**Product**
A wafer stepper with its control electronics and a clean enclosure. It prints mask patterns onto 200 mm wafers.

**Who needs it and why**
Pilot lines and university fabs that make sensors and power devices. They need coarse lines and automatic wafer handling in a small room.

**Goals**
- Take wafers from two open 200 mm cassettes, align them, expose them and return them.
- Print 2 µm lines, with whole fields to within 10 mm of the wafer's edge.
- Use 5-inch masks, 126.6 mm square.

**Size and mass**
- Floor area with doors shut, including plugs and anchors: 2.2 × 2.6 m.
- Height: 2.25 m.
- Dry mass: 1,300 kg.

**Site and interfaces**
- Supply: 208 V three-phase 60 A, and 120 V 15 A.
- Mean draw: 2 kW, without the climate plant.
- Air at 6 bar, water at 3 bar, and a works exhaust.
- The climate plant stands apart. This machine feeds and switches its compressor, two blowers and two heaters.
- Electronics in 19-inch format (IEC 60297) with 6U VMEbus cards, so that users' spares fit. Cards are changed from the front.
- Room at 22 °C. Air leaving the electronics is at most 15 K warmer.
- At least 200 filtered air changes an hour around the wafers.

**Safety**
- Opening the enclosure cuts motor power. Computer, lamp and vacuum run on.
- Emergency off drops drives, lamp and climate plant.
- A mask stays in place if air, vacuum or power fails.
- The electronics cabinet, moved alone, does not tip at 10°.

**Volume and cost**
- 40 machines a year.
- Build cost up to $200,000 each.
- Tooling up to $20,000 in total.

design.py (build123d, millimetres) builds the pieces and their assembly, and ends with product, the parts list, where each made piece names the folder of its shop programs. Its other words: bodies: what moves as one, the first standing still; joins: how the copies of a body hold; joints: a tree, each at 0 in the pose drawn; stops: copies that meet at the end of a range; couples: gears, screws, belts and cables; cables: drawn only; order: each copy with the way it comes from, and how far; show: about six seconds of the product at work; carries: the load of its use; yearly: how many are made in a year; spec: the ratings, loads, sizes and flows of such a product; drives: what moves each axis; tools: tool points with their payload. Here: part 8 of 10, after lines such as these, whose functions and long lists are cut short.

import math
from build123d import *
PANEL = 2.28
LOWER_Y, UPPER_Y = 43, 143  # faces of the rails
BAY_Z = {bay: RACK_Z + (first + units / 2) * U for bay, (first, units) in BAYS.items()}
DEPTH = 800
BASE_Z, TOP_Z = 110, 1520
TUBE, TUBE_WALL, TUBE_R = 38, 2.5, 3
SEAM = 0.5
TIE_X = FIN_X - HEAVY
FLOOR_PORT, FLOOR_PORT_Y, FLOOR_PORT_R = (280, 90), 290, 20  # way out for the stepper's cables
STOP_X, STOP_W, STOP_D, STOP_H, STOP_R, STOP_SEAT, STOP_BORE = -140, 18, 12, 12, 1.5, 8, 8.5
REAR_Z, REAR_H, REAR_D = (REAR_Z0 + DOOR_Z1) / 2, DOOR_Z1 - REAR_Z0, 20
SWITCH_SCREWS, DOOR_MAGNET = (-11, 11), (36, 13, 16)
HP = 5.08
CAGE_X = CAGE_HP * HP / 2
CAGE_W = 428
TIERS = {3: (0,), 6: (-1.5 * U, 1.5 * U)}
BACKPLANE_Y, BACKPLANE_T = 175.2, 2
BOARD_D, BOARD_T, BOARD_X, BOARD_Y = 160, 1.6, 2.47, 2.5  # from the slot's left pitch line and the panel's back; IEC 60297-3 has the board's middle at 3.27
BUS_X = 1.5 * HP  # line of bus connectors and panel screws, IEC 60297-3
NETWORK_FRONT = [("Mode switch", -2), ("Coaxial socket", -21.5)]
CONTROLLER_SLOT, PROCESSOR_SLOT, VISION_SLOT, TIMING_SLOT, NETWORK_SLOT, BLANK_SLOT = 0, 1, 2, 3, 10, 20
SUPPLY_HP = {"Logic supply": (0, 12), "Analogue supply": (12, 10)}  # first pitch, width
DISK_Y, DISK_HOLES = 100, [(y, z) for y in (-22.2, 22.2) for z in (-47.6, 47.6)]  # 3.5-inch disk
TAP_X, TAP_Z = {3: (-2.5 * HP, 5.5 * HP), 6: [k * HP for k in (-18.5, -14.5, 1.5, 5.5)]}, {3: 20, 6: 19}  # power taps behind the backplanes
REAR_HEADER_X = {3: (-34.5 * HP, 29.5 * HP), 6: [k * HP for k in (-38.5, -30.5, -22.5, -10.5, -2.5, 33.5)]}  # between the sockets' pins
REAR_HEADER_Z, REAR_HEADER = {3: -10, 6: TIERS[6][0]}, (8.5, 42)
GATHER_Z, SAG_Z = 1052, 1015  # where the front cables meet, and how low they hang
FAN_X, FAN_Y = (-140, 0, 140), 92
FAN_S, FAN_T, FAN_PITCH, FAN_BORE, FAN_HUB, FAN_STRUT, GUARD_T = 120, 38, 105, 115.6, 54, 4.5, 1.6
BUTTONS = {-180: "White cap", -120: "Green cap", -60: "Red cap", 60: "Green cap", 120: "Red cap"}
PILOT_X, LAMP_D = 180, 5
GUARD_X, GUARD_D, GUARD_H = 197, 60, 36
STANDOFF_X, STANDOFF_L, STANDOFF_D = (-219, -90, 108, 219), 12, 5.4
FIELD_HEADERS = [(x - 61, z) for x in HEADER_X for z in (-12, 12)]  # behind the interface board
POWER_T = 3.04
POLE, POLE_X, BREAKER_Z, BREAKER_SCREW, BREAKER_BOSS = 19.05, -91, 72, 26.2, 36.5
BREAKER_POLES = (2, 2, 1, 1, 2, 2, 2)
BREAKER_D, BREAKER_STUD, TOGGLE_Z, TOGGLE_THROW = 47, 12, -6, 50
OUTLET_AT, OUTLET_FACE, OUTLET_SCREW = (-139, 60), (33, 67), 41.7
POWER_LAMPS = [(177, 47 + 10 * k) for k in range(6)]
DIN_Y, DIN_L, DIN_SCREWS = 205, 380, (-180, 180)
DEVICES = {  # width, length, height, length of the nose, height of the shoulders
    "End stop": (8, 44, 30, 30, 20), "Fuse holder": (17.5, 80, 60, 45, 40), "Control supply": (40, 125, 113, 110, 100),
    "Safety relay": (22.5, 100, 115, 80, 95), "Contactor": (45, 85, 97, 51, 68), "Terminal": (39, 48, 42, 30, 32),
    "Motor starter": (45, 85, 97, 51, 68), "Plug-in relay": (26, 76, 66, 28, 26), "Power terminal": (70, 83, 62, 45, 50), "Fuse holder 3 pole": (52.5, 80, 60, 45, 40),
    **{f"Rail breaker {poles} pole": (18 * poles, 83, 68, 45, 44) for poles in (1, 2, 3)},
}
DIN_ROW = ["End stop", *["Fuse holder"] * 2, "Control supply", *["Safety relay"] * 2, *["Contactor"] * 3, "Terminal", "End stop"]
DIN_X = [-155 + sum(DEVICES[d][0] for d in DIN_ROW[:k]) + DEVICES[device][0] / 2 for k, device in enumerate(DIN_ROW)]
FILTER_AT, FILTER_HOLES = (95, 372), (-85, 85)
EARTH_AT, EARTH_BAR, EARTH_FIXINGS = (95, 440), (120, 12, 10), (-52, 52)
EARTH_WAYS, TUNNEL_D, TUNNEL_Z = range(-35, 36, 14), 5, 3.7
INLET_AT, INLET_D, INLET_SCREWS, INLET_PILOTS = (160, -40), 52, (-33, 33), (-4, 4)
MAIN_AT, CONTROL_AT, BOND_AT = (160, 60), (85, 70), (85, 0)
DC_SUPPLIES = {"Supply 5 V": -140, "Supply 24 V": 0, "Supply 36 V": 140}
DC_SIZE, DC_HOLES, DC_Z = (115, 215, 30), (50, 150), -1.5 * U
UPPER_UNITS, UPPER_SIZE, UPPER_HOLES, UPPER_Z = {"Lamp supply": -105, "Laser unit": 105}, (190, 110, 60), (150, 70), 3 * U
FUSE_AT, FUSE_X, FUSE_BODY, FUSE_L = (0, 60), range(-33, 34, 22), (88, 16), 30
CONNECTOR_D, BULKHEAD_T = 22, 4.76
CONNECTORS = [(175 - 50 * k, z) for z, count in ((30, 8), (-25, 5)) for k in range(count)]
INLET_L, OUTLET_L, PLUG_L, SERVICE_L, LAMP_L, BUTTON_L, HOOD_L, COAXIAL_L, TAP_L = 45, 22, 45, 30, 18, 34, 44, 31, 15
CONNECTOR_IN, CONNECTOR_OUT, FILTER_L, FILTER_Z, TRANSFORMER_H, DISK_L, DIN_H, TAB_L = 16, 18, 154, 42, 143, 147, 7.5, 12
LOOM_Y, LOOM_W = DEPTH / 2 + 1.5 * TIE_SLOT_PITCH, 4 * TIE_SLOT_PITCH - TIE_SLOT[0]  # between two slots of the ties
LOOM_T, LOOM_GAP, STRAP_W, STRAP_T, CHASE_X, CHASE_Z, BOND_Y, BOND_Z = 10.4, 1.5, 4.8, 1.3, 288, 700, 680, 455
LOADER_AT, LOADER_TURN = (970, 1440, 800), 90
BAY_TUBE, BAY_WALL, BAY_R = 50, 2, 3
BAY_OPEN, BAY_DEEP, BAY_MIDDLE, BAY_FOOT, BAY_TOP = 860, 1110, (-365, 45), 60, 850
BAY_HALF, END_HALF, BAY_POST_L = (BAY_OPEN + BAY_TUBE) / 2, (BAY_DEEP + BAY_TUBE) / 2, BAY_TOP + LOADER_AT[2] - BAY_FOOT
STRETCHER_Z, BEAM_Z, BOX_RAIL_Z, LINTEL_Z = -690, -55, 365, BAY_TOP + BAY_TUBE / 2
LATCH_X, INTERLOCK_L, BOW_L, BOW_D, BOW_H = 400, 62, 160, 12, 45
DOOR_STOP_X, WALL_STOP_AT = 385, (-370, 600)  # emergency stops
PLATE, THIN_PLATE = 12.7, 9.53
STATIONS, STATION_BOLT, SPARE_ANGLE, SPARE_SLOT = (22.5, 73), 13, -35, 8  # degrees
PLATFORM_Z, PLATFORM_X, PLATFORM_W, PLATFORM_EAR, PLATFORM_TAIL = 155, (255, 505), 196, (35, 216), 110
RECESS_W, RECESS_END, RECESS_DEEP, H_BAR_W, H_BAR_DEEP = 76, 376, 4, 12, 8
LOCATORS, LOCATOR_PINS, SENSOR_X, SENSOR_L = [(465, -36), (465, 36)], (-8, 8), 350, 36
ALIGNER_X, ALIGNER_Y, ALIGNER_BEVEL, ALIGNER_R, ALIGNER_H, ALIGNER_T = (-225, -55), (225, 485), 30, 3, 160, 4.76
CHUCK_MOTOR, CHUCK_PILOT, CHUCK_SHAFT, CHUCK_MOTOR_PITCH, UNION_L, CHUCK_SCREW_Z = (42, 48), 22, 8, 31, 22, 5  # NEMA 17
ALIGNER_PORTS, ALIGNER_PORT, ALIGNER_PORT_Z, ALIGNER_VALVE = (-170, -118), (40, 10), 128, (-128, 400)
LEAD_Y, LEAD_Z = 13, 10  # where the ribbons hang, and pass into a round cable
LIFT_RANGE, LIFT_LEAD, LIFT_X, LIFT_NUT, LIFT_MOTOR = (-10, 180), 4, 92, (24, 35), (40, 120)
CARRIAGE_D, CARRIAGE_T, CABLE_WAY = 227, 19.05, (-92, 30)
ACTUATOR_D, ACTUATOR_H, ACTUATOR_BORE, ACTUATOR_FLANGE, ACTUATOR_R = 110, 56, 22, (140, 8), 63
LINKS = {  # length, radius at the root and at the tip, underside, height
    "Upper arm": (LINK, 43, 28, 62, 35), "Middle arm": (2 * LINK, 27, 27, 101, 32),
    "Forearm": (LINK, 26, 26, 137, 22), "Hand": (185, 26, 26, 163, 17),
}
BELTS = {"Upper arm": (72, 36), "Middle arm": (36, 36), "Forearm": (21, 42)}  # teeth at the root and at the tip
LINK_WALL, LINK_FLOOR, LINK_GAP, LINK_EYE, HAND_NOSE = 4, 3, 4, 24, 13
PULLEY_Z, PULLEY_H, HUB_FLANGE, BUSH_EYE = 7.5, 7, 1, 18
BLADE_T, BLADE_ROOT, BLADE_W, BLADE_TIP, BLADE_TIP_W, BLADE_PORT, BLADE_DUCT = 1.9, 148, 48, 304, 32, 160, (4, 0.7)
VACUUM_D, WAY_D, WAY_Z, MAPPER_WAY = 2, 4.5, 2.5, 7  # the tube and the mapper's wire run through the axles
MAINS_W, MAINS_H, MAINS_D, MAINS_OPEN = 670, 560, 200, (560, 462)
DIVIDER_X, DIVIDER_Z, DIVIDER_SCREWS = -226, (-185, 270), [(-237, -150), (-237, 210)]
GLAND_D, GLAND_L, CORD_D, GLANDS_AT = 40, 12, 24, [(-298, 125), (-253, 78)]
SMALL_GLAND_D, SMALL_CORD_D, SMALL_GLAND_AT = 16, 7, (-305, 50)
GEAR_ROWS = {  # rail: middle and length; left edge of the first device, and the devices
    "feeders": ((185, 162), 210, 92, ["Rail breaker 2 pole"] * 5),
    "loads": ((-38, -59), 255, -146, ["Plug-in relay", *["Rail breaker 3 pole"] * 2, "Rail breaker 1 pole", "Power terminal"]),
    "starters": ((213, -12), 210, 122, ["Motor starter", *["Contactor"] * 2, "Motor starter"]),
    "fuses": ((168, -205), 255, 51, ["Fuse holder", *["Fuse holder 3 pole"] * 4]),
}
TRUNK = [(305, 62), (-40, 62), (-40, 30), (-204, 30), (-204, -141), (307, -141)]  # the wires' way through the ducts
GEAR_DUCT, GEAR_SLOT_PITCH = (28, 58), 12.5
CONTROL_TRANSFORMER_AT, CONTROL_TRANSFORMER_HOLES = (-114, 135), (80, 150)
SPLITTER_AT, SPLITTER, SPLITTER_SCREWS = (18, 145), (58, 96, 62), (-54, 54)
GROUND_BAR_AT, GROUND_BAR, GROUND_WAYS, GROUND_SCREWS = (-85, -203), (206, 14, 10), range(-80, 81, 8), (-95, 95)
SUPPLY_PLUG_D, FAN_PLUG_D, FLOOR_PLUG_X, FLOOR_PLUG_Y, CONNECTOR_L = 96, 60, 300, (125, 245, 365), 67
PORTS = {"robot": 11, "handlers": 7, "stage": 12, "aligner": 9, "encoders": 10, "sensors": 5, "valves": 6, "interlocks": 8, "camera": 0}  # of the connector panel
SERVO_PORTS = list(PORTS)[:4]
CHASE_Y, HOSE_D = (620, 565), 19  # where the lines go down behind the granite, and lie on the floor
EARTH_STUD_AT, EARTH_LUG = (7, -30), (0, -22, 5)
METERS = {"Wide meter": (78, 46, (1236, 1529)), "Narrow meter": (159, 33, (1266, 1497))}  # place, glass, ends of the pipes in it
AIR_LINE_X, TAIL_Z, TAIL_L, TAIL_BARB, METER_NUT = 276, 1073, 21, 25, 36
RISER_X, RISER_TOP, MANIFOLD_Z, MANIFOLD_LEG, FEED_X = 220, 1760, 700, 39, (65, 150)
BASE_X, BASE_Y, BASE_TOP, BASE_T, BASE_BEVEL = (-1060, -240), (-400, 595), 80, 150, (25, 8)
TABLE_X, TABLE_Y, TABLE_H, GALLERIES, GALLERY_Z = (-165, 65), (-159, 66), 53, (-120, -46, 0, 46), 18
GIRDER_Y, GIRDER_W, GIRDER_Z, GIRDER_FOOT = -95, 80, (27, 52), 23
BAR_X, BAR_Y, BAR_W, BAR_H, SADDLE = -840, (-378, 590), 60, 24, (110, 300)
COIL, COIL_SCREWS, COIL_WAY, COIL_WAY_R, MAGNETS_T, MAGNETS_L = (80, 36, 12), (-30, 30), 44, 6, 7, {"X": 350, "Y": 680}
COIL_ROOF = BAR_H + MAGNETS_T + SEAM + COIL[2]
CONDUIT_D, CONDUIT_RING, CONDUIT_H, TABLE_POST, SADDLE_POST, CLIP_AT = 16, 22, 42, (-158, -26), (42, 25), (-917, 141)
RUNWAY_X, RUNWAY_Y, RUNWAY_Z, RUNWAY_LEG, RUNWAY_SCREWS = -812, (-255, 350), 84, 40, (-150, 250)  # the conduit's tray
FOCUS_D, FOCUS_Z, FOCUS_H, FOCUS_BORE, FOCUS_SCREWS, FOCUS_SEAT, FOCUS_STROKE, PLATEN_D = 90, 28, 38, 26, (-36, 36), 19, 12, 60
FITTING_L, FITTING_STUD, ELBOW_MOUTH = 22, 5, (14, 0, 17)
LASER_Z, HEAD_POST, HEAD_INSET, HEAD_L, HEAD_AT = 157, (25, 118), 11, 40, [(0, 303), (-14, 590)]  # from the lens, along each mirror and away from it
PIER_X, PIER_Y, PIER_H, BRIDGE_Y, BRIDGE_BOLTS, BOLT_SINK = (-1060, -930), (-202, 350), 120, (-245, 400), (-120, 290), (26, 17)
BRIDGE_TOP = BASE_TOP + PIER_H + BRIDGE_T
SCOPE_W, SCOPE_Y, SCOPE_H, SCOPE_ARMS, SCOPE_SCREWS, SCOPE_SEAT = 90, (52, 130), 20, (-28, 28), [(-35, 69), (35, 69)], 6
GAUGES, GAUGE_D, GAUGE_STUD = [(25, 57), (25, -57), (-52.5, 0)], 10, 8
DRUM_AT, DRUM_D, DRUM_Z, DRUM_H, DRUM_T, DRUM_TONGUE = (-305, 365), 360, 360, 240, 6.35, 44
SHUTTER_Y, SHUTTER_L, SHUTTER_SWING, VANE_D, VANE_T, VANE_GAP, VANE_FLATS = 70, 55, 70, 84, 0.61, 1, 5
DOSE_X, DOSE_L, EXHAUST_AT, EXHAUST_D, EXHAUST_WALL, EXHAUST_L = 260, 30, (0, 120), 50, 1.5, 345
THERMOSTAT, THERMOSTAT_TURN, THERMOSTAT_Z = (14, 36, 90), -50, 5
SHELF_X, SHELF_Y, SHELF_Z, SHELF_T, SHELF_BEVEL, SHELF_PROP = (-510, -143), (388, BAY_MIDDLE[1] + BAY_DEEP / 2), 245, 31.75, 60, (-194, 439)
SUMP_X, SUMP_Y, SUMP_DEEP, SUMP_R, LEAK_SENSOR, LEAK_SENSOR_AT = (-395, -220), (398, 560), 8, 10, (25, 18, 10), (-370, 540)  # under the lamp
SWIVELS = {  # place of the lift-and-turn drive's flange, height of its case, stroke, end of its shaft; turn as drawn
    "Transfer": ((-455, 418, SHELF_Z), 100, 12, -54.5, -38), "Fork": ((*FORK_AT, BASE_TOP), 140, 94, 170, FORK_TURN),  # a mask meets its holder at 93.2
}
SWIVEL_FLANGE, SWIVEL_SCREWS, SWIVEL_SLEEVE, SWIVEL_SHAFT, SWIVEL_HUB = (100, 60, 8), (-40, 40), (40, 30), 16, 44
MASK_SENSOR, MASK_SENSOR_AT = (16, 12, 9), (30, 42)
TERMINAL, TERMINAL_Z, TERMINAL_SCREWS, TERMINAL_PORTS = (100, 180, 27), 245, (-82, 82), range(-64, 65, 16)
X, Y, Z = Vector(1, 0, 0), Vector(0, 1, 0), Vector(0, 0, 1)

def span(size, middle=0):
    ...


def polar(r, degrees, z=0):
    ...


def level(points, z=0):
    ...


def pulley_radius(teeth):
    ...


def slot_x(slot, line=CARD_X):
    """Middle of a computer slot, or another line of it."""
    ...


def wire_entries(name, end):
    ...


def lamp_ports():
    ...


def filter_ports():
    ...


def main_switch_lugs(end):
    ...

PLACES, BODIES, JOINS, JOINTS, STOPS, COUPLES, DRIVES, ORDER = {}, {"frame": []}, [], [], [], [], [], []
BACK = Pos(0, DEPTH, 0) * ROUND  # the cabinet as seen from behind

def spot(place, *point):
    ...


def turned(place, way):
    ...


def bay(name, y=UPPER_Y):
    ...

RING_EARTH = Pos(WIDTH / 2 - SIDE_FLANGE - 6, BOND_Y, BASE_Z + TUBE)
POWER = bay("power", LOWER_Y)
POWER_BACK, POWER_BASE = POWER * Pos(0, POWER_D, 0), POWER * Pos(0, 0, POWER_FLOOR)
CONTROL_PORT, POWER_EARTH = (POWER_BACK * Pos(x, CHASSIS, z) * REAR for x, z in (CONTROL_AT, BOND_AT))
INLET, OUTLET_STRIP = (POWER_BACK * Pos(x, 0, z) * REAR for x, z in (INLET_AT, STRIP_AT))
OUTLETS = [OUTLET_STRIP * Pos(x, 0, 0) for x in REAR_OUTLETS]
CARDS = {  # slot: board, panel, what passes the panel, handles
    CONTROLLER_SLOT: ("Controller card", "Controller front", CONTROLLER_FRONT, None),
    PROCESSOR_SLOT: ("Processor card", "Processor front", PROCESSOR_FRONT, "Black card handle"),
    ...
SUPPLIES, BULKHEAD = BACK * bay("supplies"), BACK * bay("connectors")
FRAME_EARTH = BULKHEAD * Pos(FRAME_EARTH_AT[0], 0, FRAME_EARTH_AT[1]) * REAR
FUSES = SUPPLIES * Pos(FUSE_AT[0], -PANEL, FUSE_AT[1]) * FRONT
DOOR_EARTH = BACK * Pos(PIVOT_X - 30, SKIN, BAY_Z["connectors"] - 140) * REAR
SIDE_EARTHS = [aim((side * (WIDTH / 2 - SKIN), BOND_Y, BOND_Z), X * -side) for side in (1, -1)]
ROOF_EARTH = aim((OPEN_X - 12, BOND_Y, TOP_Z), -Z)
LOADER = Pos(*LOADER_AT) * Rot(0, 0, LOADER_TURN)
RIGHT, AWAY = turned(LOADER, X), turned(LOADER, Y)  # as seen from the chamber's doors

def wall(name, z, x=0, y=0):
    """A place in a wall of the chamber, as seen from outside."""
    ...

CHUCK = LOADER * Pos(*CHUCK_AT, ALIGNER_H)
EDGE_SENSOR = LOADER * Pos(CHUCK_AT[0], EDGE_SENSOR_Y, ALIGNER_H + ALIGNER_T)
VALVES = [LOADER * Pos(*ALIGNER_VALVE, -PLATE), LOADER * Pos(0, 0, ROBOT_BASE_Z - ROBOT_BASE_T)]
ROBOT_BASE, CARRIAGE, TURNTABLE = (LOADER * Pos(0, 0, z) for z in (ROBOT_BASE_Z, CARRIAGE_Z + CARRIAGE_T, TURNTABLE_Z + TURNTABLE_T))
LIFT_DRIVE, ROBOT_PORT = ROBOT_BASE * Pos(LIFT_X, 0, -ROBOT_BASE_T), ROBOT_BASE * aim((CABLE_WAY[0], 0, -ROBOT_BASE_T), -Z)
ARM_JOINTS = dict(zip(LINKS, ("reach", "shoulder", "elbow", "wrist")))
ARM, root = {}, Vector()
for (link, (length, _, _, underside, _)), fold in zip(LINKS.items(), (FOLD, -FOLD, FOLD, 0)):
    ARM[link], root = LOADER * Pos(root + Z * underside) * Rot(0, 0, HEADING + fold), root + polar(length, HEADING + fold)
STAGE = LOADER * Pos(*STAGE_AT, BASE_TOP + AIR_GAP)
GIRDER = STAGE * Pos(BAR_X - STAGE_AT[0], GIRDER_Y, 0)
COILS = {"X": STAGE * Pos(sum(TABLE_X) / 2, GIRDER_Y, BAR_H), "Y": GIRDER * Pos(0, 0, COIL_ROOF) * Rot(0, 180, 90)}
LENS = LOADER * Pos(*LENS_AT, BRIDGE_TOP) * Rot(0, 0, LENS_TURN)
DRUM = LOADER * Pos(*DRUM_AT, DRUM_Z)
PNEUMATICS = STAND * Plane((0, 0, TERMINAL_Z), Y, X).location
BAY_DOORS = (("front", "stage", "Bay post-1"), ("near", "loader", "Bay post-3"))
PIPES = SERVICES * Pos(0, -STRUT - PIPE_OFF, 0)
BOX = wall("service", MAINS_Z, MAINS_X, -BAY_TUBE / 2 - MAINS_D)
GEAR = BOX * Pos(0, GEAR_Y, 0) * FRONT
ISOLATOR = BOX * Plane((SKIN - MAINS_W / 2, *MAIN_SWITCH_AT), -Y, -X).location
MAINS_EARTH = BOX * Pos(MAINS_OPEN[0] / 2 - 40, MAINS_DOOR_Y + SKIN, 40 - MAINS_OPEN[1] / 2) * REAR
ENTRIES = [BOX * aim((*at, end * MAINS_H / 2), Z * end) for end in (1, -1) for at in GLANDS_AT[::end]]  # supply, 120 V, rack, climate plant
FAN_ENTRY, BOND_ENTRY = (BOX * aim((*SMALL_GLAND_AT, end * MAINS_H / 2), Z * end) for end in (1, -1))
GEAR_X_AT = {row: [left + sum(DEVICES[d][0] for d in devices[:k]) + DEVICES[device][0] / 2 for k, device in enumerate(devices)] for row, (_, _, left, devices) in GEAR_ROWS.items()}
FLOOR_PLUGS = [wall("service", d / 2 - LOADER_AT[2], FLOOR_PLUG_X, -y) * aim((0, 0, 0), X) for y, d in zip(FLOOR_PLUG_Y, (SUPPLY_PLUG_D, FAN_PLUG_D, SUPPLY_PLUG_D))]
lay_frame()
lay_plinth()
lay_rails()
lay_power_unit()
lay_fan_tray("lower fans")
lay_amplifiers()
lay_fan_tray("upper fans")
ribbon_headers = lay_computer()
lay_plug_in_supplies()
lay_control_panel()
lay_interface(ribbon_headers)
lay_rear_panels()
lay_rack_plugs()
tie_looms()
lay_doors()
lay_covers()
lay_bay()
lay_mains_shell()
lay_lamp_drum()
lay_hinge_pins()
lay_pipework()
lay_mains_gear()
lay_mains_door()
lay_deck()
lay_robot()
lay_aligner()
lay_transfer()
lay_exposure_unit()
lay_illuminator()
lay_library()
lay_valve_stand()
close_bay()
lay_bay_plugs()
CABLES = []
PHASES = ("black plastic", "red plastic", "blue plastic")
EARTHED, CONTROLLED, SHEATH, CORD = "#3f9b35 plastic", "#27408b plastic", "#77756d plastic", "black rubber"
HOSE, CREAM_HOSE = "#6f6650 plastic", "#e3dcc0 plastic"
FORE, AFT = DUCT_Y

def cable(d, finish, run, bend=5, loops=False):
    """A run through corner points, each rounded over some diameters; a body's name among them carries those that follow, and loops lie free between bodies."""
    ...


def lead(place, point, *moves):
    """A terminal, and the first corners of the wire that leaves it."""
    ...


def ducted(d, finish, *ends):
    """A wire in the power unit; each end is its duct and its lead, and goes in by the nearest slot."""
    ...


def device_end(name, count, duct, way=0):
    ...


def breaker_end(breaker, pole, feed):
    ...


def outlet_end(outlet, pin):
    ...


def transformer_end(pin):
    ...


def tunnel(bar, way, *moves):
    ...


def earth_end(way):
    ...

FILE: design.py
def wire_power_unit():
    for k, colour in enumerate(PHASES):
        x, y = MAIN_AT[0] + (k - 1) * POLE, 14 * (k - 1)
        line, load = (lead(POWER_BACK, (x, -BREAKER_D - BREAKER_STUD, MAIN_AT[1] + end * BREAKER_SCREW), Y * -30) for end in (-1, 1))
        cable(4, colour, lead(POWER_BACK, (INLET_AT[0] + y, -INLET_L, INLET_AT[1]), Y * -44) + line[::-1])
        raw, clean = (lead(POWER_BASE * Pos(*FILTER_AT), (end * FILTER_L / 2, y, FILTER_Z), X * end * (20 + 6 * k), Z * 40) for end in (1, -1))
        cable(4, colour, load + raw[::-1])
        ducted(4, colour, (AFT, clean), device_end("Contactor", 1, AFT, k))
        ducted(4, colour, device_end("Contactor", 1, FORE, k), device_end("Contactor", 0, FORE, k))
        ducted(4, colour, device_end("Contactor", 0, AFT, k), device_end("Terminal", 0, AFT, k))
        if k < 2:
            ducted(2.5, colour, (AFT, clean), device_end("Fuse holder", k, AFT))
            ducted(2.5, colour, device_end("Fuse holder", k, FORE), device_end("Control supply", 0, FORE, k))
    loads = {1: [None], 2: [2, 3], 5: [4], 6: [5], 7: [6]}  # outlets by breaker
    for k, (breaker, pole) in enumerate((breaker, pole) for breaker in loads for pole in (0, 1)):
        ducted(3, PHASES[k % 3], device_end("Terminal", 0, FORE, k % 3), breaker_end(breaker, pole, 1))
        for outlet in loads[breaker]:
            source = breaker_end(breaker, pole, 0)
            if breaker == 5:  # through the guards' contactor
                ducted(3, PHASES[k % 3], source, device_end("Contactor", 2, FORE, 2 * pole))
                source = device_end("Contactor", 2, AFT, 2 * pole)
            ducted(3, PHASES[k % 3], source, outlet_end(outlet, 2 * pole) if outlet else transformer_end(pole))
    service = [(FORE, lead(POWER, (OUTLET_AT[0] + x, SERVICE_L, OUTLET_AT[1]))) for x in (-12, 0, 12)]
    for breaker, (live, _, neutral) in ((3, service), (4, [outlet_end(1, pin) for pin in range(3)])):
        ducted(3, PHASES[0], transformer_end(2), breaker_end(breaker, 0, 1))
        ducted(3, PHASES[0], breaker_end(breaker, 0, 0), live)
        ducted(3, "white plastic", transformer_end(3), neutral)
    for breaker, (x, z) in enumerate(POWER_LAMPS, 2):
        back = breaker_end(breaker, 1, 0) if BREAKER_POLES[breaker - 1] > 1 else service[2]
        for side, end in ((-1, breaker_end(breaker, 0, 0)), (1, back)):
            ducted(1.6, PHASES[0], (FORE, lead(POWER, (x + side, LAMP_L - POWER_T, z))), end)
    cable(4, EARTHED, lead(POWER_BACK, (INLET_AT[0], -INLET_L, INLET_AT[1] - 14), Y * -14, Z * -30) + tunnel(POWER_BASE * Pos(*EARTH_AT), 5, Y * 24, Z * 26)[::-1], 3)
    for way, end in enumerate([service[1], transformer_end(3), device_end("Control supply", 0, FORE, 2), outlet_end(1, 1), outlet_end(4, 1)]):
        ducted(3, EARTHED, earth_end(way), end)
    for k in (0, 1, 3, 4):  # the earth loops on through two more outlets
        a, b = (lead(place, (0, -8, -OUTLET_L), Z * -18) for place in OUTLETS[k:k + 2])
        cable(3, EARTHED, a + b[::-1], 3)
    for way in (0, 1):
        for relay in (0, 1):
            ducted(2, CONTROLLED, device_end("Control supply", 0, AFT, way), device_end("Safety relay", relay, AFT))
        ducted(6, SHEATH, device_end("Safety relay", way, AFT), (AFT, lead(CONTROL_PORT, (0, 0, -CONNECTOR_IN))))
        ducted(2, CONTROLLED, device_end("Safety relay", 0, AFT), (AFT, lead(INLET, (INLET_PILOTS[way], 12, -INLET_L), Z * -20, Y * 30)))
    for k in range(DIN_ROW.count("Contactor")):
        coil = POWER_BASE * Pos(DIN_X[DIN_ROW.index("Contactor") + k], DIN_Y, DIN_H)
        for x in span(16):
            ducted(2, CONTROLLED, device_end("Safety relay", k // 2, FORE), (FORE, lead(coil, (x, -DEVICES["Contactor"][3] / 2, 80))))


def loom(side, runs):
    """Cables that lie side by side along the ties: each a diameter, a finish and two leads."""
    edge = LOOM_Y - sum(run[0] + LOOM_GAP for run in runs) / 2
    for d, finish, *ends in runs:
        x, y, edge = side * (TIE_X - d / 2 - 0.2), edge + (d + LOOM_GAP) / 2, edge + d + LOOM_GAP
        a, b = ([*points, (points[-1].X, y, points[-1].Z), (x, y, points[-1].Z)] for points in ends)
        cable(d, finish, a + b[::-1], 4)


def twin(*ends):
    """Two thin wires, out and back, between the same two leads."""
    return [(1.6, PHASES[k], *([point + X * off for point in points] for points in ends)) for k, off in enumerate(span(3))]


def supply_end(name, way):
    return lead(SUPPLIES * Pos(DC_SUPPLIES[name], 0, DC_Z), (9.5 * (way - 4), 12, 2 - DC_SIZE[1] / 2), Z * -(45 + 9 * way))


def fuse_end(k, side):
    return lead(FUSES, (FUSE_X[k], 4 * side, -FUSE_L))


def upper_input(name):
    return lead(SUPPLIES * Pos(UPPER_UNITS[name], 0, UPPER_Z), (0, 45, -UPPER_SIZE[1] / 2), Z * -25)


def upper_output(name):
    """Over the supply plate, and down behind the rear rail."""
    x = UPPER_UNITS[name]
    return lead(SUPPLIES * Pos(x, 0, UPPER_Z), (0, 30, UPPER_SIZE[1] / 2), Z * 50, Y * -75, X * (math.copysign(215, x) - x), Z * -1100)


def backplane_end(name, x, z):
    return lead(bay(name), (x, BACKPLANE_Y + BACKPLANE_T + TAP_L, z))


def connector_end(k):
    return lead(BULKHEAD, (CONNECTORS[k][0], CONNECTOR_IN - BULKHEAD_T, CONNECTORS[k][1]))


def button_end(x, long=BUTTON_L):
    return lead(bay("control"), (x, long - PANEL, 0), Y * (GUARD_D - 10 - long), Z * (GUARD_H / 2 + 12))


def wire_rack():
    disk, analogue, *commands, interferometers, buttons = (backplane_end("computer", x, REAR_HEADER_Z[6]) for x in REAR_HEADER_X[6])
    taps = [backplane_end("computer", x, TAP_Z[6]) for x in TAP_X[6]]
    sockets = [[lead(bay("plug-in supplies"), (first * HP + BUS_X - CAGE_X, BACKPLANE_Y + 8, z)) for first, _ in SUPPLY_HP.values()] for z in (30, -30)]
    plugs = [lead(place, (0, 0, PLUG_L), Z * 35, Y * (80 + 9 * k)) for k, place in enumerate(OUTLETS[:5])]
    drive_bay = lead(bay("plug-in supplies"), (CAGE_W / 2 - 12, DISK_Y + DISK_L / 2, 0))
    control = lead(CONTROL_PORT, (0, 0, PLUG_L), Z * 35, Y * 75)
    reset, start, stop, motors_on, motors_off = BUTTONS
    fans = [lead(bay(tray), (x, FAN_Y + FAN_S / 2, 7)) for tray in ("lower fans", "upper fans") for x in FAN_X]
    loom(-1, [
        (6, SHEATH, drive_bay, disk),
        (2.5, PHASES[1], supply_end("Supply 5 V", 7), fuse_end(3, -1)), (2.5, PHASES[1], fuse_end(3, 1), drive_bay),
        *[(6, SHEATH, end, analogue) for end in sockets[1]],
        *[(8, SHEATH, end, backplane_end("amplifiers", REAR_HEADER_X[3][0], z + REAR_HEADER_Z[3])) for end, z in zip(commands, TIERS[6])],
        *[(3.5, PHASES[k], supply_end("Supply 36 V", 4 + k + 2 * (z > 0)), backplane_end("amplifiers", x, z + TAP_Z[3])) for z in TIERS[6] for k, x in enumerate(TAP_X[3])],
        (3.5, PHASES[0], supply_end("Supply 24 V", 5), taps[0]), (3.5, PHASES[1], fuse_end(2, 1), taps[1]),
        *[(3.5, PHASES[1], supply_end("Supply 24 V", 6 + k), fuse_end(k, -1)) for k in range(3)],
        *[(7, CORD, plugs[0], end) for end in sockets[0]],
        *[(7, CORD, plug, supply_end(name, 1)) for plug, name in zip(plugs[1:], DC_SUPPLIES)],
        (7, CORD, plugs[4], upper_input("Lamp supply")),
        *[wire for end in (button_end(start), button_end(stop), button_end(0), button_end(PILOT_X, LAMP_L)) for wire in twin(end, control)],
    ])
    loom(1, [
        *[wire for x in (reset, motors_on, motors_off) for wire in twin(button_end(x), buttons)],
        *[(1.6, colour, end, source) for k, end in enumerate(fans) for colour, source in zip(PHASES, (supply_end("Supply 24 V", 3 + k // 3), fuse_end(k // 3, 1)))],
        *[(7, PHASES[k], supply_end("Supply 5 V", 4 + 2 * k), taps[2 + k]) for k in (0, 1)],
        *[(8, SHEATH, backplane_end("amplifiers", REAR_HEADER_X[3][1], TIERS[6][k // 2] + REAR_HEADER_Z[3]), connector_end(PORTS[port])) for k, port in enumerate(SERVO_PORTS)],
        (8, SHEATH, interferometers, connector_end(PORTS["encoders"])), (6, SHEATH, interferometers, upper_input("Laser unit")),
        *[(8, SHEATH, lead(bay("interface"), (x, STANDOFF_L - PANEL + BOARD_T + TAP_L, z), Y * 200, Y * 40 - Z * 40), connector_end(PORTS[port])) for (x, z), port in zip(FIELD_HEADERS, ("sensors", "valves") * 2)],
        *twin(lead(BACK, (0, REAR_D + STOP_D - 1, TOP_Z - TUBE - 10)), control),
    ])
    loop = connector_end(8)[0]
    cable(4, SHEATH, [*lead(CONTROL_PORT, (0, 0, PLUG_L), Z * 70), loop - Y * 45, loop])
    branches = [(connector_end(PORTS[source]), connector_end(PORTS[port]), turned(BULKHEAD, Y)) for source in ("encoders", "valves") for port in SERVO_PORTS]
    for k, ([start], [end], out) in enumerate([*branches, (interferometers, buttons, Y)]):
        cable(5, SHEATH, [start, start + out * (20 + 5 * k), end + out * (20 + 5 * k), end], 3)
    right, left = SIDE_EARTHS
    drop = FRAME_EARTH.position.Z - BOND_Z
    for way, moves, tab, reach in (
        (0, [Y * (DOOR_EARTH.position.Z - FRAME_EARTH.position.Z)], DOOR_EARTH, 22),
        (1, [Y * -drop, Z * (DEPTH - UPPER_Y - TUNNEL_Z - BOND_Y)], left, 40),
        (2, [Y * -drop], POWER_EARTH, 85),
        (3, [Y * -drop, Z * -20], RING_EARTH, 100),
        (4, [Y * -drop, Z * -20], ROOF_EARTH, TOP_Z - BOND_Z - 30),
        (5, [Y * -drop, Z * (DEPTH - UPPER_Y - TUNNEL_Z - BOND_Y)], right, 40),
    ):
        cable(4, EARTHED, [*tunnel(FRAME_EARTH, way, *moves), "rear door" if tab is DOOR_EARTH else "frame", *lead(tab, (0, 0, TAB_L), Z * reach)[::-1]], 3)


def wire_fronts():
    """Camera, console and network cables hang to the left and go back outside the rails."""
    face, z = UPPER_Y - PANEL, BAY_Z["computer"]
    hoods = [(slot_x(slot), z + high) for slot in (VISION_SLOT, PROCESSOR_SLOT) for part, high in CARDS[slot][2] if part == "Data socket"]
    runs = [(7, "#3a3833 plastic", [(x, face - HOOD_L, high), (x, 72, high - 3), (x - 30, 66, 0.65 * high + 0.35 * GATHER_Z), (-236, 78 + 8 * k, GATHER_Z)])
            for k, (x, high) in enumerate(hoods)]
    x, high = slot_x(NETWORK_SLOT), z + NETWORK_FRONT[-1][1]
    runs.append((6, "#ddd5bd plastic", [(x, face - COAXIAL_L, high), (x, 85, high - 3), (-60, 75, high - 42), (-170, 75, SAG_Z), (-230, 105, SAG_Z + 14)]))
    for k, (d, finish, points) in enumerate(runs):
        y, z, end = 84 + 8 * k, CHASE_Z + 9 * k, connector_end(k)[0]
        chase = [(-248, y, SAG_Z), (-248, y, z), (-CHASE_X, y, z), (-CHASE_X, end.Y - 45, z), (end.X, end.Y - 45, z), end - Y * 45, end]
        cable(d, finish, points + chase)


def on_trunk(point, across):
    """Where a wire joins the mains box's ducts: the stretch, and its way in by the nearest slot."""
    at, found = spot(GEAR.inverse(), *point), []
    for k, ends in enumerate(zip(TRUNK, TRUNK[1:])):
        x, y = (sorted((a, b, GEAR_SLOT_PITCH * round(v / GEAR_SLOT_PITCH)))[1] for a, b, v in zip(*ends, at))
        found.append((math.dist((x, y), (at.X, at.Y)), k, x, y))
    gap, k, x, y = min(found)
    slot, out = Vector(x, y, min(at.Z, GEAR_DUCT[1] - 10)), (Y, X)[k % 2]
    outside = slot + out * math.copysign(GEAR_DUCT[0] / 2 + 6, (at - slot).dot(out))
    return k, [*[outside] * (gap > GEAR_DUCT[0] / 2 + 6), slot + out * across]


def trunked(d, finish, a, b):
    """A wire between two leads, by way of those ducts."""
    across, high = 4 * (len(CABLES) % 4 - 1.5), 16 + 5 * (len(CABLES) // 4 % 8)
    (first, enters), (last, leaves) = on_trunk(a[-1], across), on_trunk(b[-1], across)
    bends = [(x + across, y + across, high) for x, y in (TRUNK[first + 1:last + 1] if first <= last else TRUNK[first:last:-1])]
    cable(d, finish, [*a, *(spot(GEAR, *point) for point in enters + bends + leaves[::-1]), *b[::-1]], 3)


def gear_end(row, k, end, way=0, *moves):
    (_, y), _, _, devices = GEAR_ROWS[row]
    return lead(GEAR * Pos(GEAR_X_AT[row][k], y - end, DIN_H), wire_entries(devices[k], end)[way], *moves)


def gland_end(entry, core, *moves):
    return lead(ENTRIES[entry], polar(7.5, 72 * core, -GLAND_L), *moves)


def ground_end(way, *moves):
    return lead(GEAR * Pos(*GROUND_BAR_AT), (GROUND_WAYS[way], 0, TUNNEL_Z), *moves)


def splitter_end(phase, side, way, *moves):
    return lead(GEAR * Pos(*SPLITTER_AT), (side * SPLITTER[0] / 2, (1 - phase) * SPLITTER[1] / 3, 12 + 6 * way), *moves)


def wire_mains_box():
    def riser(k):
        """From the incoming side, under the divider."""
        return [spot(GEAR, x, y, 20 + 8 * k) for x, y in ((DIVIDER_X - 30, DIVIDER_Z[0] - 25), (TRUNK[3][0], DIVIDER_Z[0] - 25), (TRUNK[3][0], TRUNK[4][1] + 20))]

    def in_front(gap):
        """Down past the main switch."""
        return [spot(BOX, DIVIDER_X - gap, 45, z) for z in (200, DIVIDER_Z[0] - 25)]

    def outgoing(k, points):
        """Along the floor of the box to the climate plant's cable."""
        return points + [points[-1] + turned(GEAR, (0, 0, 8 + 3 * k)), *gland_end(3, k, Z * -10)[::-1]]

    def inner_end(gland, length):
        return lead(gland, (0, 0, -GLAND_L), Z * -length)

    def winding(side, way):
        return lead(GEAR * Pos(*CONTROL_TRANSFORMER_AT), (side * 53, 20 * way, 122), X * side * (20 + 4 * way), Z * -85)

    for k, colour in enumerate(PHASES):
        line, load = (lead(ISOLATOR, main_switch_lugs(end)[k], Y * end * 45) for end in (1, -1))
        cable(7, colour, gland_end(0, k, Z * -30) + line[::-1], 3)
        trunked(7, colour, load + riser(k), splitter_end(k, -1, 1.5 * k, X * -29, Y * (32 * k - 127)))
        for breaker, moves in ((1, []), (2, [Vector(14 - 14 * k, 13), Y * 22])):
            trunked(4, colour, splitter_end(k, 1, 4 + breaker, X * (10 + 5 * k)), gear_end("loads", breaker, 1, k, *moves))
        trunked(4, colour, gear_end("loads", 1, -1, k), gland_end(2, k, Z * -25) + riser(3 + k)[1:])
        trunked(4, colour, gear_end("loads", 2, -1, k), gear_end("loads", 4, -1, k, Vector(8 * (not k), -5)))
        trunked(4, colour, gear_end("loads", 4, 1, k, Y * 45), gland_end(3, k, Z * -40) + riser(3 + k))
    for k, (breaker, pole) in enumerate((breaker, pole) for breaker in range(5) for pole in (0, 1)):
        over = gear_end("feeders", breaker, 1, pole, Y * (16 + 4 * (k % 3)))
        source = splitter_end(k % 3, 1, k // 3, X * (24 + 4 * (k % 3)))
        cable(3, PHASES[0], [*source, Vector(source[-1].X, source[-1].Y, over[-1].Z), *over[::-1]], 3)
        trunked(3, PHASES[0], gear_end("feeders", breaker, -1, pole), gear_end("starters", breaker - 1, 1, 2 * pole) if breaker else winding(1, pole))
        if breaker:
            trunked(3, PHASES[0], gear_end("starters", breaker - 1, -1, 2 * pole), gear_end("fuses", breaker, 1, 2 * pole))
            cable(3, PHASES[0], outgoing(k, gear_end("fuses", breaker, -1, 2 * pole, Y * -16)), 3)
    trunked(2, CONTROLLED, winding(-1, 0), gear_end("fuses", 0, 1))
    trunked(2, CONTROLLED, gear_end("fuses", 0, -1, 0, Y * -12, X * -26, Y * 90), gear_end("loads", 0, -1))
    for x in GEAR_X_AT["starters"]:
        coil = GEAR * Pos(x, GEAR_ROWS["starters"][0][1], DIN_H)
        for side, end in zip(span(16), (gear_end("loads", 0, 1), winding(-1, 1))):
            trunked(2, CONTROLLED, end, lead(coil, (side, DEVICES["Contactor"][3] / 2, 80), Y * 24, Z * -30))
    for end in (-1, 1):
        trunked(2, CONTROLLED, gear_end("loads", 0, end, 1), gland_end(2, 3.5 + end / 4, Z * -40) + riser(6 + end / 4))
        trunked(2, CONTROLLED, gear_end("loads", 0, 1) if end > 0 else winding(-1, 1), gland_end(3, 3.5 + end / 4, Z * -40) + riser(6 + end / 4))
    trunked(3, PHASES[0], gland_end(1, 0, Z * -20) + in_front(31) + riser(7), gear_end("loads", 3, 1, 0, Y * 55))
    trunked(3, PHASES[0], gear_end("loads", 3, -1), inner_end(FAN_ENTRY, 25) + in_front(36) + riser(7.5))
    cable(3, "white plastic", gland_end(1, 2, Z * -15) + inner_end(FAN_ENTRY, 15)[::-1])
    for k, start in enumerate((inner_end(FAN_ENTRY, 35) + in_front(55), inner_end(BOND_ENTRY, 20)), 4):
        cable(3, EARTHED, start + ground_end(k, Y * -(8 * k), X * -60 + Z * 25)[::-1], 3)
    for entry, d in enumerate((7, 3, 4, 4)):
        start = gland_end(entry, 4, Z * -20)
        cable(d, EARTHED, start + in_front(45 - 20 * entry) * (entry < 2) + ground_end(entry, Y * -(30 + 8 * entry), X * -30 + Z * 12)[::-1], 3)
    cable(4, EARTHED, [*ground_end(-1, Y * -58, Z * 110), *lead(MAINS_EARTH, (0, -40, 70)), "mains door", *lead(MAINS_EARTH, (0, 0, TAB_L), Z * 30)[::-1]], 3)


def coil(seat, r, turns, first, z):
    """Slack that lies in flat turns under the carriage, and lets it rise."""
    return [spot(seat, *polar(r - 1.2 * k, first + 45 * k, z)) for k in range(round(8 * turns))]


def wire_robot():
    port, hand = lead(ROBOT_PORT, (0, 0, -CONNECTOR_IN), Z * -8), ARM["Hand"]
    way = [spot(CARRIAGE, CABLE_WAY[0], 0, z) for z in (-CARRIAGE_T - 8, ACTUATOR_H / 2)]
    cable(4, SHEATH, [*port, *coil(ROBOT_BASE, 76, 1, 225, 4), "lift", *way, spot(CARRIAGE, -ACTUATOR_D / 2, 0, ACTUATOR_H / 2)])
    wrap = [spot(TURNTABLE, *polar(ACTUATOR_D / 2 + 14, 180 + 45 * k, ACTUATOR_H / 2)) for k in range(7)]
    cable(4, SHEATH, [*port, *coil(ROBOT_BASE, 76, 1, 225, 9), "lift", *(p + Y * 6 for p in way), *wrap[:3], "turn", *wrap[3:], spot(TURNTABLE, 0, ACTUATOR_D / 2, ACTUATOR_H / 2)])
    plug = lead(ROBOT_PORT, (0, 0, PLUG_L), Z * 40)
    cable(5, SHEATH, plug + lead(LIFT_DRIVE, (-LIFT_MOTOR[0] / 2, 0, 15 - LIFT_MOTOR[1]), X * -40)[::-1])
    cable(4, SHEATH, plug + lead(VALVES[1], (-8, 0, -30), X * -25)[::-1])
    for d, finish, start, side, end in (
        (VACUUM_D, "clear", lead(VALVES[1], (0, 0, PLATE), Z * 7), 0.7, lead(hand, (BLADE_PORT, 0, 0), Z * 12)),
        (1.2, SHEATH, port, -1.1, lead(hand, (LINKS["Hand"][0], 0, MAPPER_WAY), X * -20)),
    ):
        run = [*start, *coil(ROBOT_BASE, 50, 1, 180, 6 + 2 * side), "lift", spot(CARRIAGE, 0, side, -CARRIAGE_T - 6), spot(CARRIAGE, 0, side, 0)]
        for link, place in ARM.items():  # side by side on each joint's axis, where they twist and do not flex
            high, low = PULLEY_Z + PULLEY_H + 4.5 if link in BELTS else 12, LINK_FLOOR + WAY_Z - SEAM
            run += [ARM_JOINTS[link], spot(place, 0, side, high)]
            if link in BELTS:
                down = pulley_radius(BELTS[link][0]) + 10
                run += [spot(place, down, side, high), spot(place, down + 14, side, low), spot(place, LINKS[link][0] + SEAM, side, low)]
        cable(d, finish, run + end[::-1], 3)


FLOOR_Z, PORT_Y = 10 - LOADER_AT[2], DEPTH / 2 + FLOOR_PORT_Y


def inside(*points):
    return [spot(LOADER, *point) for point in points]


def from_rack(d, port, end, start=None, loops=False):
    """Out of a plug of the rack, down through the floor port, along the floor under the chamber's wall, and up to a lead."""
    start = start or lead(PLACES["Circular connector"][1 + PORTS[port]], (0, 0, PLUG_L), Z * 26, Y * -90)
    x, (last, lane, _) = 16 * [*PORTS, "fibres", "lamp"].index(port) - 90, end[-1]
    run, body = [], "frame"
    for item in end:
        body = item if isinstance(item, str) else body
        run[:0] = [] if isinstance(item, str) else [body, item]
    cable(d, SHEATH, [*start, (x, PORT_Y + 20, BASE_Z + 90), (x, PORT_Y + 20, 10), (x, lane, 10), (last, lane, 10), *run], 4, loops)


def behind(x, z):
    """Along the back wall, down behind the granite clear of the stage's mirror, and along the floor to the loader."""
    drop = x - 320 * (x > -720)
    return inside((x, CHASE_Y[0], z), (drop, CHASE_Y[0], z), (drop, CHASE_Y[0], STRETCHER_Z + 250), (drop, CHASE_Y[1], STRETCHER_Z + 100), (drop, CHASE_Y[1], FLOOR_Z), (BASE_X[1], CHASE_Y[1], FLOOR_Z))


def wire_loader():
    from_rack(10, "robot", lead(ROBOT_PORT, (0, 0, PLUG_L)))
    edge = lead(LOADER, (ALIGNER_PORTS[0] - ALIGNER_PORT[0] / 2, ALIGNER_Y[0] - LEAD_Y, LEAD_Z), X * -35, Z * -130)
    from_rack(8, "aligner", edge)
    cable(4, SHEATH, lead(VALVES[0], (0, -12, -30), Y * -40, Z * -78) + edge[::-1])
    within = [lead(LOADER, (x, ALIGNER_Y[0] + 10, ALIGNER_PORT_Z), Y * 25) for x in ALIGNER_PORTS]
    cable(4, SHEATH, within[0] + lead(EDGE_SENSOR, (0, 0, 0), Z * -36, X * -42)[::-1])
    cable(4, SHEATH, within[1] + lead(CHUCK, (0, -CHUCK_MOTOR[0] / 2, ALIGNER_PORT_Z - ALIGNER_H), Y * -12)[::-1])
    cable(VACUUM_D, "clear", lead(VALVES[0], (0, 0, PLATE), Z * 40) + lead(CHUCK, (0, 0, -CHUCK_MOTOR[1] - UNION_L), Z * -40)[::-1], 10)
    for turn in STATIONS:
        from_rack(4, "sensors", lead(LOADER * Rot(0, 0, turn), (SENSOR_X, 0, PLATFORM_Z - RECESS_DEEP - SENSOR_L), Z * -100, X * -50, Y * 85, Z * -150))
    for switch in PLACES["Interlock"]:
        down_post = [wall("near", z, x - BAY_HALF, BAY_TUBE / 2 + 3).position for z, x in ((BAY_TOP - 100, 0), (STRETCHER_Z, 0), (STRETCHER_Z, 125))]
        from_rack(4, "interlocks", lead(switch, (0, 0, INTERLOCK_L), Z * 20) + down_post)
    for switch in PLACES["Sash switch"]:
        start = lead(switch, (0, 0, DOOR_MAGNET[2]), Z * 12)
        round_shelf = [*inside((BAY_MIDDLE[0] - 170, CHASE_Y[1], BAY_TOP - 100)), *behind(BAY_MIDDLE[0] - 170, BAY_TOP - 150)]
        from_rack(4, "interlocks", start + (round_shelf if turned(switch, Z).dot(AWAY) < 0 else [Vector(start[-1].X, start[-1].Y, 100)]))
    from_rack(8, "valves", lead(PNEUMATICS, (0, -TERMINAL[1] / 2, TERMINAL[2] / 2)))
    _, on_wall, *on_doors = PLACES["Emergency stop body"]
    from_rack(4, "interlocks", lead(on_wall, (0, 0, -BUTTON_L), Z * -15, X * 60) + behind(-560, WALL_STOP_AT[1]))
    for stop, (_, side, _) in zip(on_doors, BAY_DOORS):
        start = lead(stop, (0, 0, -BUTTON_L), Z * -45)
        from_rack(4, "interlocks", [f"{side} door", *start, start[-1] - Z * 60, "frame", *(start[-1] + AWAY * 40 - Z * drop for drop in (300, 400))], loops=True)
    from_rack(4, "interlocks", lead(PLACES["Leak sensor"][0], (0, 0, LEAK_SENSOR[2]), Z * 20, X * -70) + behind(LEAK_SENSOR_AT[0] - 70, SHELF_Z + 22))
    contact = lead(PLACES["Narrow meter"][0], (0, METERS["Narrow meter"][1] / 2 + 12, 2 * METER_NUT), Y * 28, X * 316)
    from_rack(4, "interlocks", contact + [spot(PIPES, 475, y, 10) for y in (56, 200)])


def from_saddle():
    """From the saddle's post in a rolling loop to the clip, which stands at the middle of its travel, and down behind the granite."""
    clip = BASE_TOP + RUNWAY_Z + CONDUIT_RING / 2 + SEAM
    post = lead(GIRDER * Pos(*SADDLE_POST), (0, 14, GIRDER_Z[1] + CONDUIT_H), Y * -28)
    return ["stage y", *post, "frame", *lead(LOADER * Pos(*CLIP_AT), (0, -14, clip), Y * 28), *behind(CLIP_AT[0], clip)]


def from_table():
    """From the table's post in a loop to the saddle's, and on."""
    return ["stage x", *lead(STAGE * Pos(*TABLE_POST), (0, -14, TABLE_H + CONDUIT_H), Y * 28), *from_saddle()]

def under_beam():
    """Low across the girder, and up past the end of the mirror."""
    x = TABLE_X[0] - 4
    return [*(spot(STAGE, *point) for point in ((x, TABLE_Y[0] - ELBOW_MOUTH[2], TABLE_H + 4), (x, -62, TABLE_H + 4), (x + 6, -56, TABLE_H + CONDUIT_H))), *from_table()]


def over_mirror():
    return ["stage x", *lead(STAGE, (-132, -22, TABLE_H + CONDUIT_H), Y * -48, X * (132 + TABLE_POST[0])), *from_table()]


def over_saddle():
    return [*(spot(GIRDER, *point) for point in ((20, 85, GIRDER_Z[1] + 12), (SADDLE_POST[0], 85, GIRDER_Z[1] + 14), (SADDLE_POST[0], 60, GIRDER_Z[1] + CONDUIT_H))), *from_saddle()]


def wire_exposure_unit():
    cable(CONDUIT_D, "black plastic", from_table()[:-1], 3, True)  # slit conduit, round all the stage's lines
    for off in span(3):  # each linear motor has a cable for its coil and one for its read head
        from_rack(2.5, "stage", ["stage x", *lead(COILS["X"], (-COIL[0] / 2, off, 1.5), X * (-79 - off), Y * (-81 - off)), *under_beam()], loops=True)
        from_rack(2.5, "stage", ["stage y", *lead(GIRDER, (BAR_W / 4 + off, -COIL[0] / 2, COIL_ROOF - COIL[2] / 2), Y * (25 - SADDLE[1] / 2), Z * 27), *over_saddle()], loops=True)
    from_rack(4, "stage", ["stage x", *lead(STAGE, (-FOCUS_D / 2, 0, TABLE_H + 6), X * -25, Vector(-46, -16), Z * 36), *over_mirror()], loops=True)
    near, far = (lead(head, (0, 0, HEAD_L - HEAD_POST[0] / 2 - 2), Z * 45) for head in PLACES["Laser head"][::-1])
    over_bridge = [near[-1] + Z * (BRIDGE_TOP + 10 - LASER_Z), *inside((-800, -150, BRIDGE_TOP + 10)), *behind(-800, BRIDGE_TOP + 10)]
    for run in (near + over_bridge, far + behind(-1010, LASER_Z)):
        from_rack(3, "fibres", run, upper_output("Laser unit"))
    for x, y in GAUGES:
        start = lead(LENS, (x + GAUGE_D / 2, y, -12), X * 135) if y else lead(LENS, (x, GAUGE_D / 2, -12), Y * 43.5, X * 217.5)
        from_rack(3, "encoders", [*start, start[-1] + Z * 50, *behind(-740, BRIDGE_TOP + 38)])
    camera = lead(PLACES["Alignment microscope"][0], (0, SCOPE_Y[1], SCOPE_H / 2), Y * 150)
    from_rack(6, "camera", camera + behind(-780, BRIDGE_TOP + 30))
    from_rack(4, "encoders", lead(PLACES["Dose sensor"][0], (0, 0, -DOSE_L), Z * -60) + inside((-520, 200, 500)) + behind(-520, 500))
    from_rack(8, "handlers", lead(PLACES["Transfer case"][0], (0, SWIVEL_FLANGE[1] / 2, 30)) + behind(SWIVELS["Transfer"][0][0], SHELF_Z + 30))
    fork = lead(PLACES["Fork case"][0], (0, -SWIVEL_FLANGE[1] / 2, 30), Y * -110, Z * (FLOOR_Z - BASE_TOP - 30), X * 270)
    from_rack(8, "handlers", fork)
    under_tray = lead(PLACES["Mask sensor"][0], (MASK_SENSOR[0] / 2, 0, 2), X * 24, Z * -6.2, X * -40)
    from_rack(2, "sensors", ["fork swing", *under_tray, spot(PLACES["Reticle fork"][0], 60, 0, -4.2), "frame", *fork[1:]])
    from_rack(4, "aligner", lead(PLACES["Shutter motor"][0], (0, 0, -SHUTTER_L), Z * -80) + inside((-510, 450, 740)) + behind(-510, 740))
    round_drum = [spot(DRUM, *polar(DRUM_D / 2 + 7, THERMOSTAT_TURN + turn, THERMOSTAT_Z + THERMOSTAT[2] + rise)) for turn, rise in ((0, 0), *((turn, 30) for turn in range(0, 136, 15)))]
    from_rack(4, "interlocks", round_drum + inside((-500, 580, 485)) + behind(-500, 485))
    from_rack(7, "lamp", lamp_end(1), upper_output("Lamp supply"))


def lamp_end(k):
    x, (_, _, z) = -405 - 14 * k, lamp_ports()[k]
    return lead(PLACES["Arc lamp"][0], lamp_ports()[k], Y * (50 + 25 * k)) + inside((x, 560, DRUM_Z + z)) + behind(x, DRUM_Z + z)


def wire_cords():
    drop = lead(ENTRIES[2], (0, 0, -GLAND_L), Z * (ENTRIES[2].position.Z + GLAND_L - CORD_D / 2))
    under = inside(*level([(PIER_X[0] - 100, LOADER_AT[0] - drop[-1].X), (PIER_X[0] - 100, CHASE_Y[1]), (-480, CHASE_Y[1])], CORD_D / 2 - LOADER_AT[2]))
    cable(CORD_D, CORD, [*drop, *under, (100, under[-1].Y, CORD_D / 2), (100, PORT_Y, CORD_D / 2), (100, PORT_Y, BASE_Z + 50), *lead(INLET, (0, 0, CONNECTOR_L), Z * 60)[::-1]], 3)
    for entry, plug, rise in zip((3, 1, 0), FLOOR_PLUGS, (200, 125, 135)):
        start, end = lead(ENTRIES[entry], (0, 0, -GLAND_L), Z * rise), lead(plug, (0, 0, 0), Z * -200)
        start += [spot(BOX, -MAINS_W / 2 - 70, 55 - 35 * entry, MAINS_H / 2 + rise - GLAND_L)] * (entry < 2)
        cable(CORD_D, CORD, [*start, (start[-1].X, start[-1].Y, end[-1].Z), *end[::-1]], 3)
    cable(SMALL_CORD_D, CORD, lead(FAN_ENTRY, (0, 0, -GLAND_L), Z * 180) + filter_end(2)[::-1])
    sag = [spot(PIPES, *point) for point in ((12, 0, 380), (93, -40, 205), (233, -40, 95), (394, -40, 110), (600, -35, 400))]
    cable(6, EARTHED, lead(PLACES["Earth stud"][0], EARTH_LUG, Y * -15) + sag + lead(BOND_ENTRY, (0, 0, -GLAND_L), Z * 200)[::-1], 20)


def filter_end(k):
    return lead(PLACES["Filter unit"][0] * Pos(-TAIL_BARB, 0, 0), filter_ports()[k], X * -200)


def tail_end(k, *points):
    return [spot([*PLACES["Hose tail"], *PLACES["Air tail"]][k], 0, 0, -TAIL_L - TAIL_BARB), *(spot(PIPES, *point) for point in points)]


def pipe_water():
    (coil_x, _, _), (lamp_x, _, _) = METERS.values()
    for k, start in enumerate((
        tail_end(2, (FEED_X[0], 0, 330), (190, -25, 200), (400, -25, 190), (430, 0, 450), (430, 0, RISER_TOP + 90)),
        tail_end(0, (coil_x, 0, 880), (90, 42, 770), (108, 42, 630), (108, 0, 575), (108, 0, 400), (300, 0, 220), (400, 0, 330), (400, 0, RISER_TOP + 90)),
    )):
        cable(HOSE_D, HOSE, start + filter_end(k)[::-1], 10)
    for k, start in (
        (0, tail_end(3, (FEED_X[1], 0, 350), (340, 25, 240), (460, 25, 150), (460, 25, 10), (460, 230, 10))),
        (2, tail_end(1, (lamp_x, 0, 880), (175, 42, 770), (215, 42, 640), (245, -25, 560), (360, -45, 330), (485, -25, 150), (485, 0, 10), (485, 255, 10))),
    ):
        end = lamp_end(k)[:-1]
        cable(HOSE_D, HOSE, start + inside((12 * k - 1135, CHASE_Y[1], FLOOR_Z)) + end[::-1], 5)
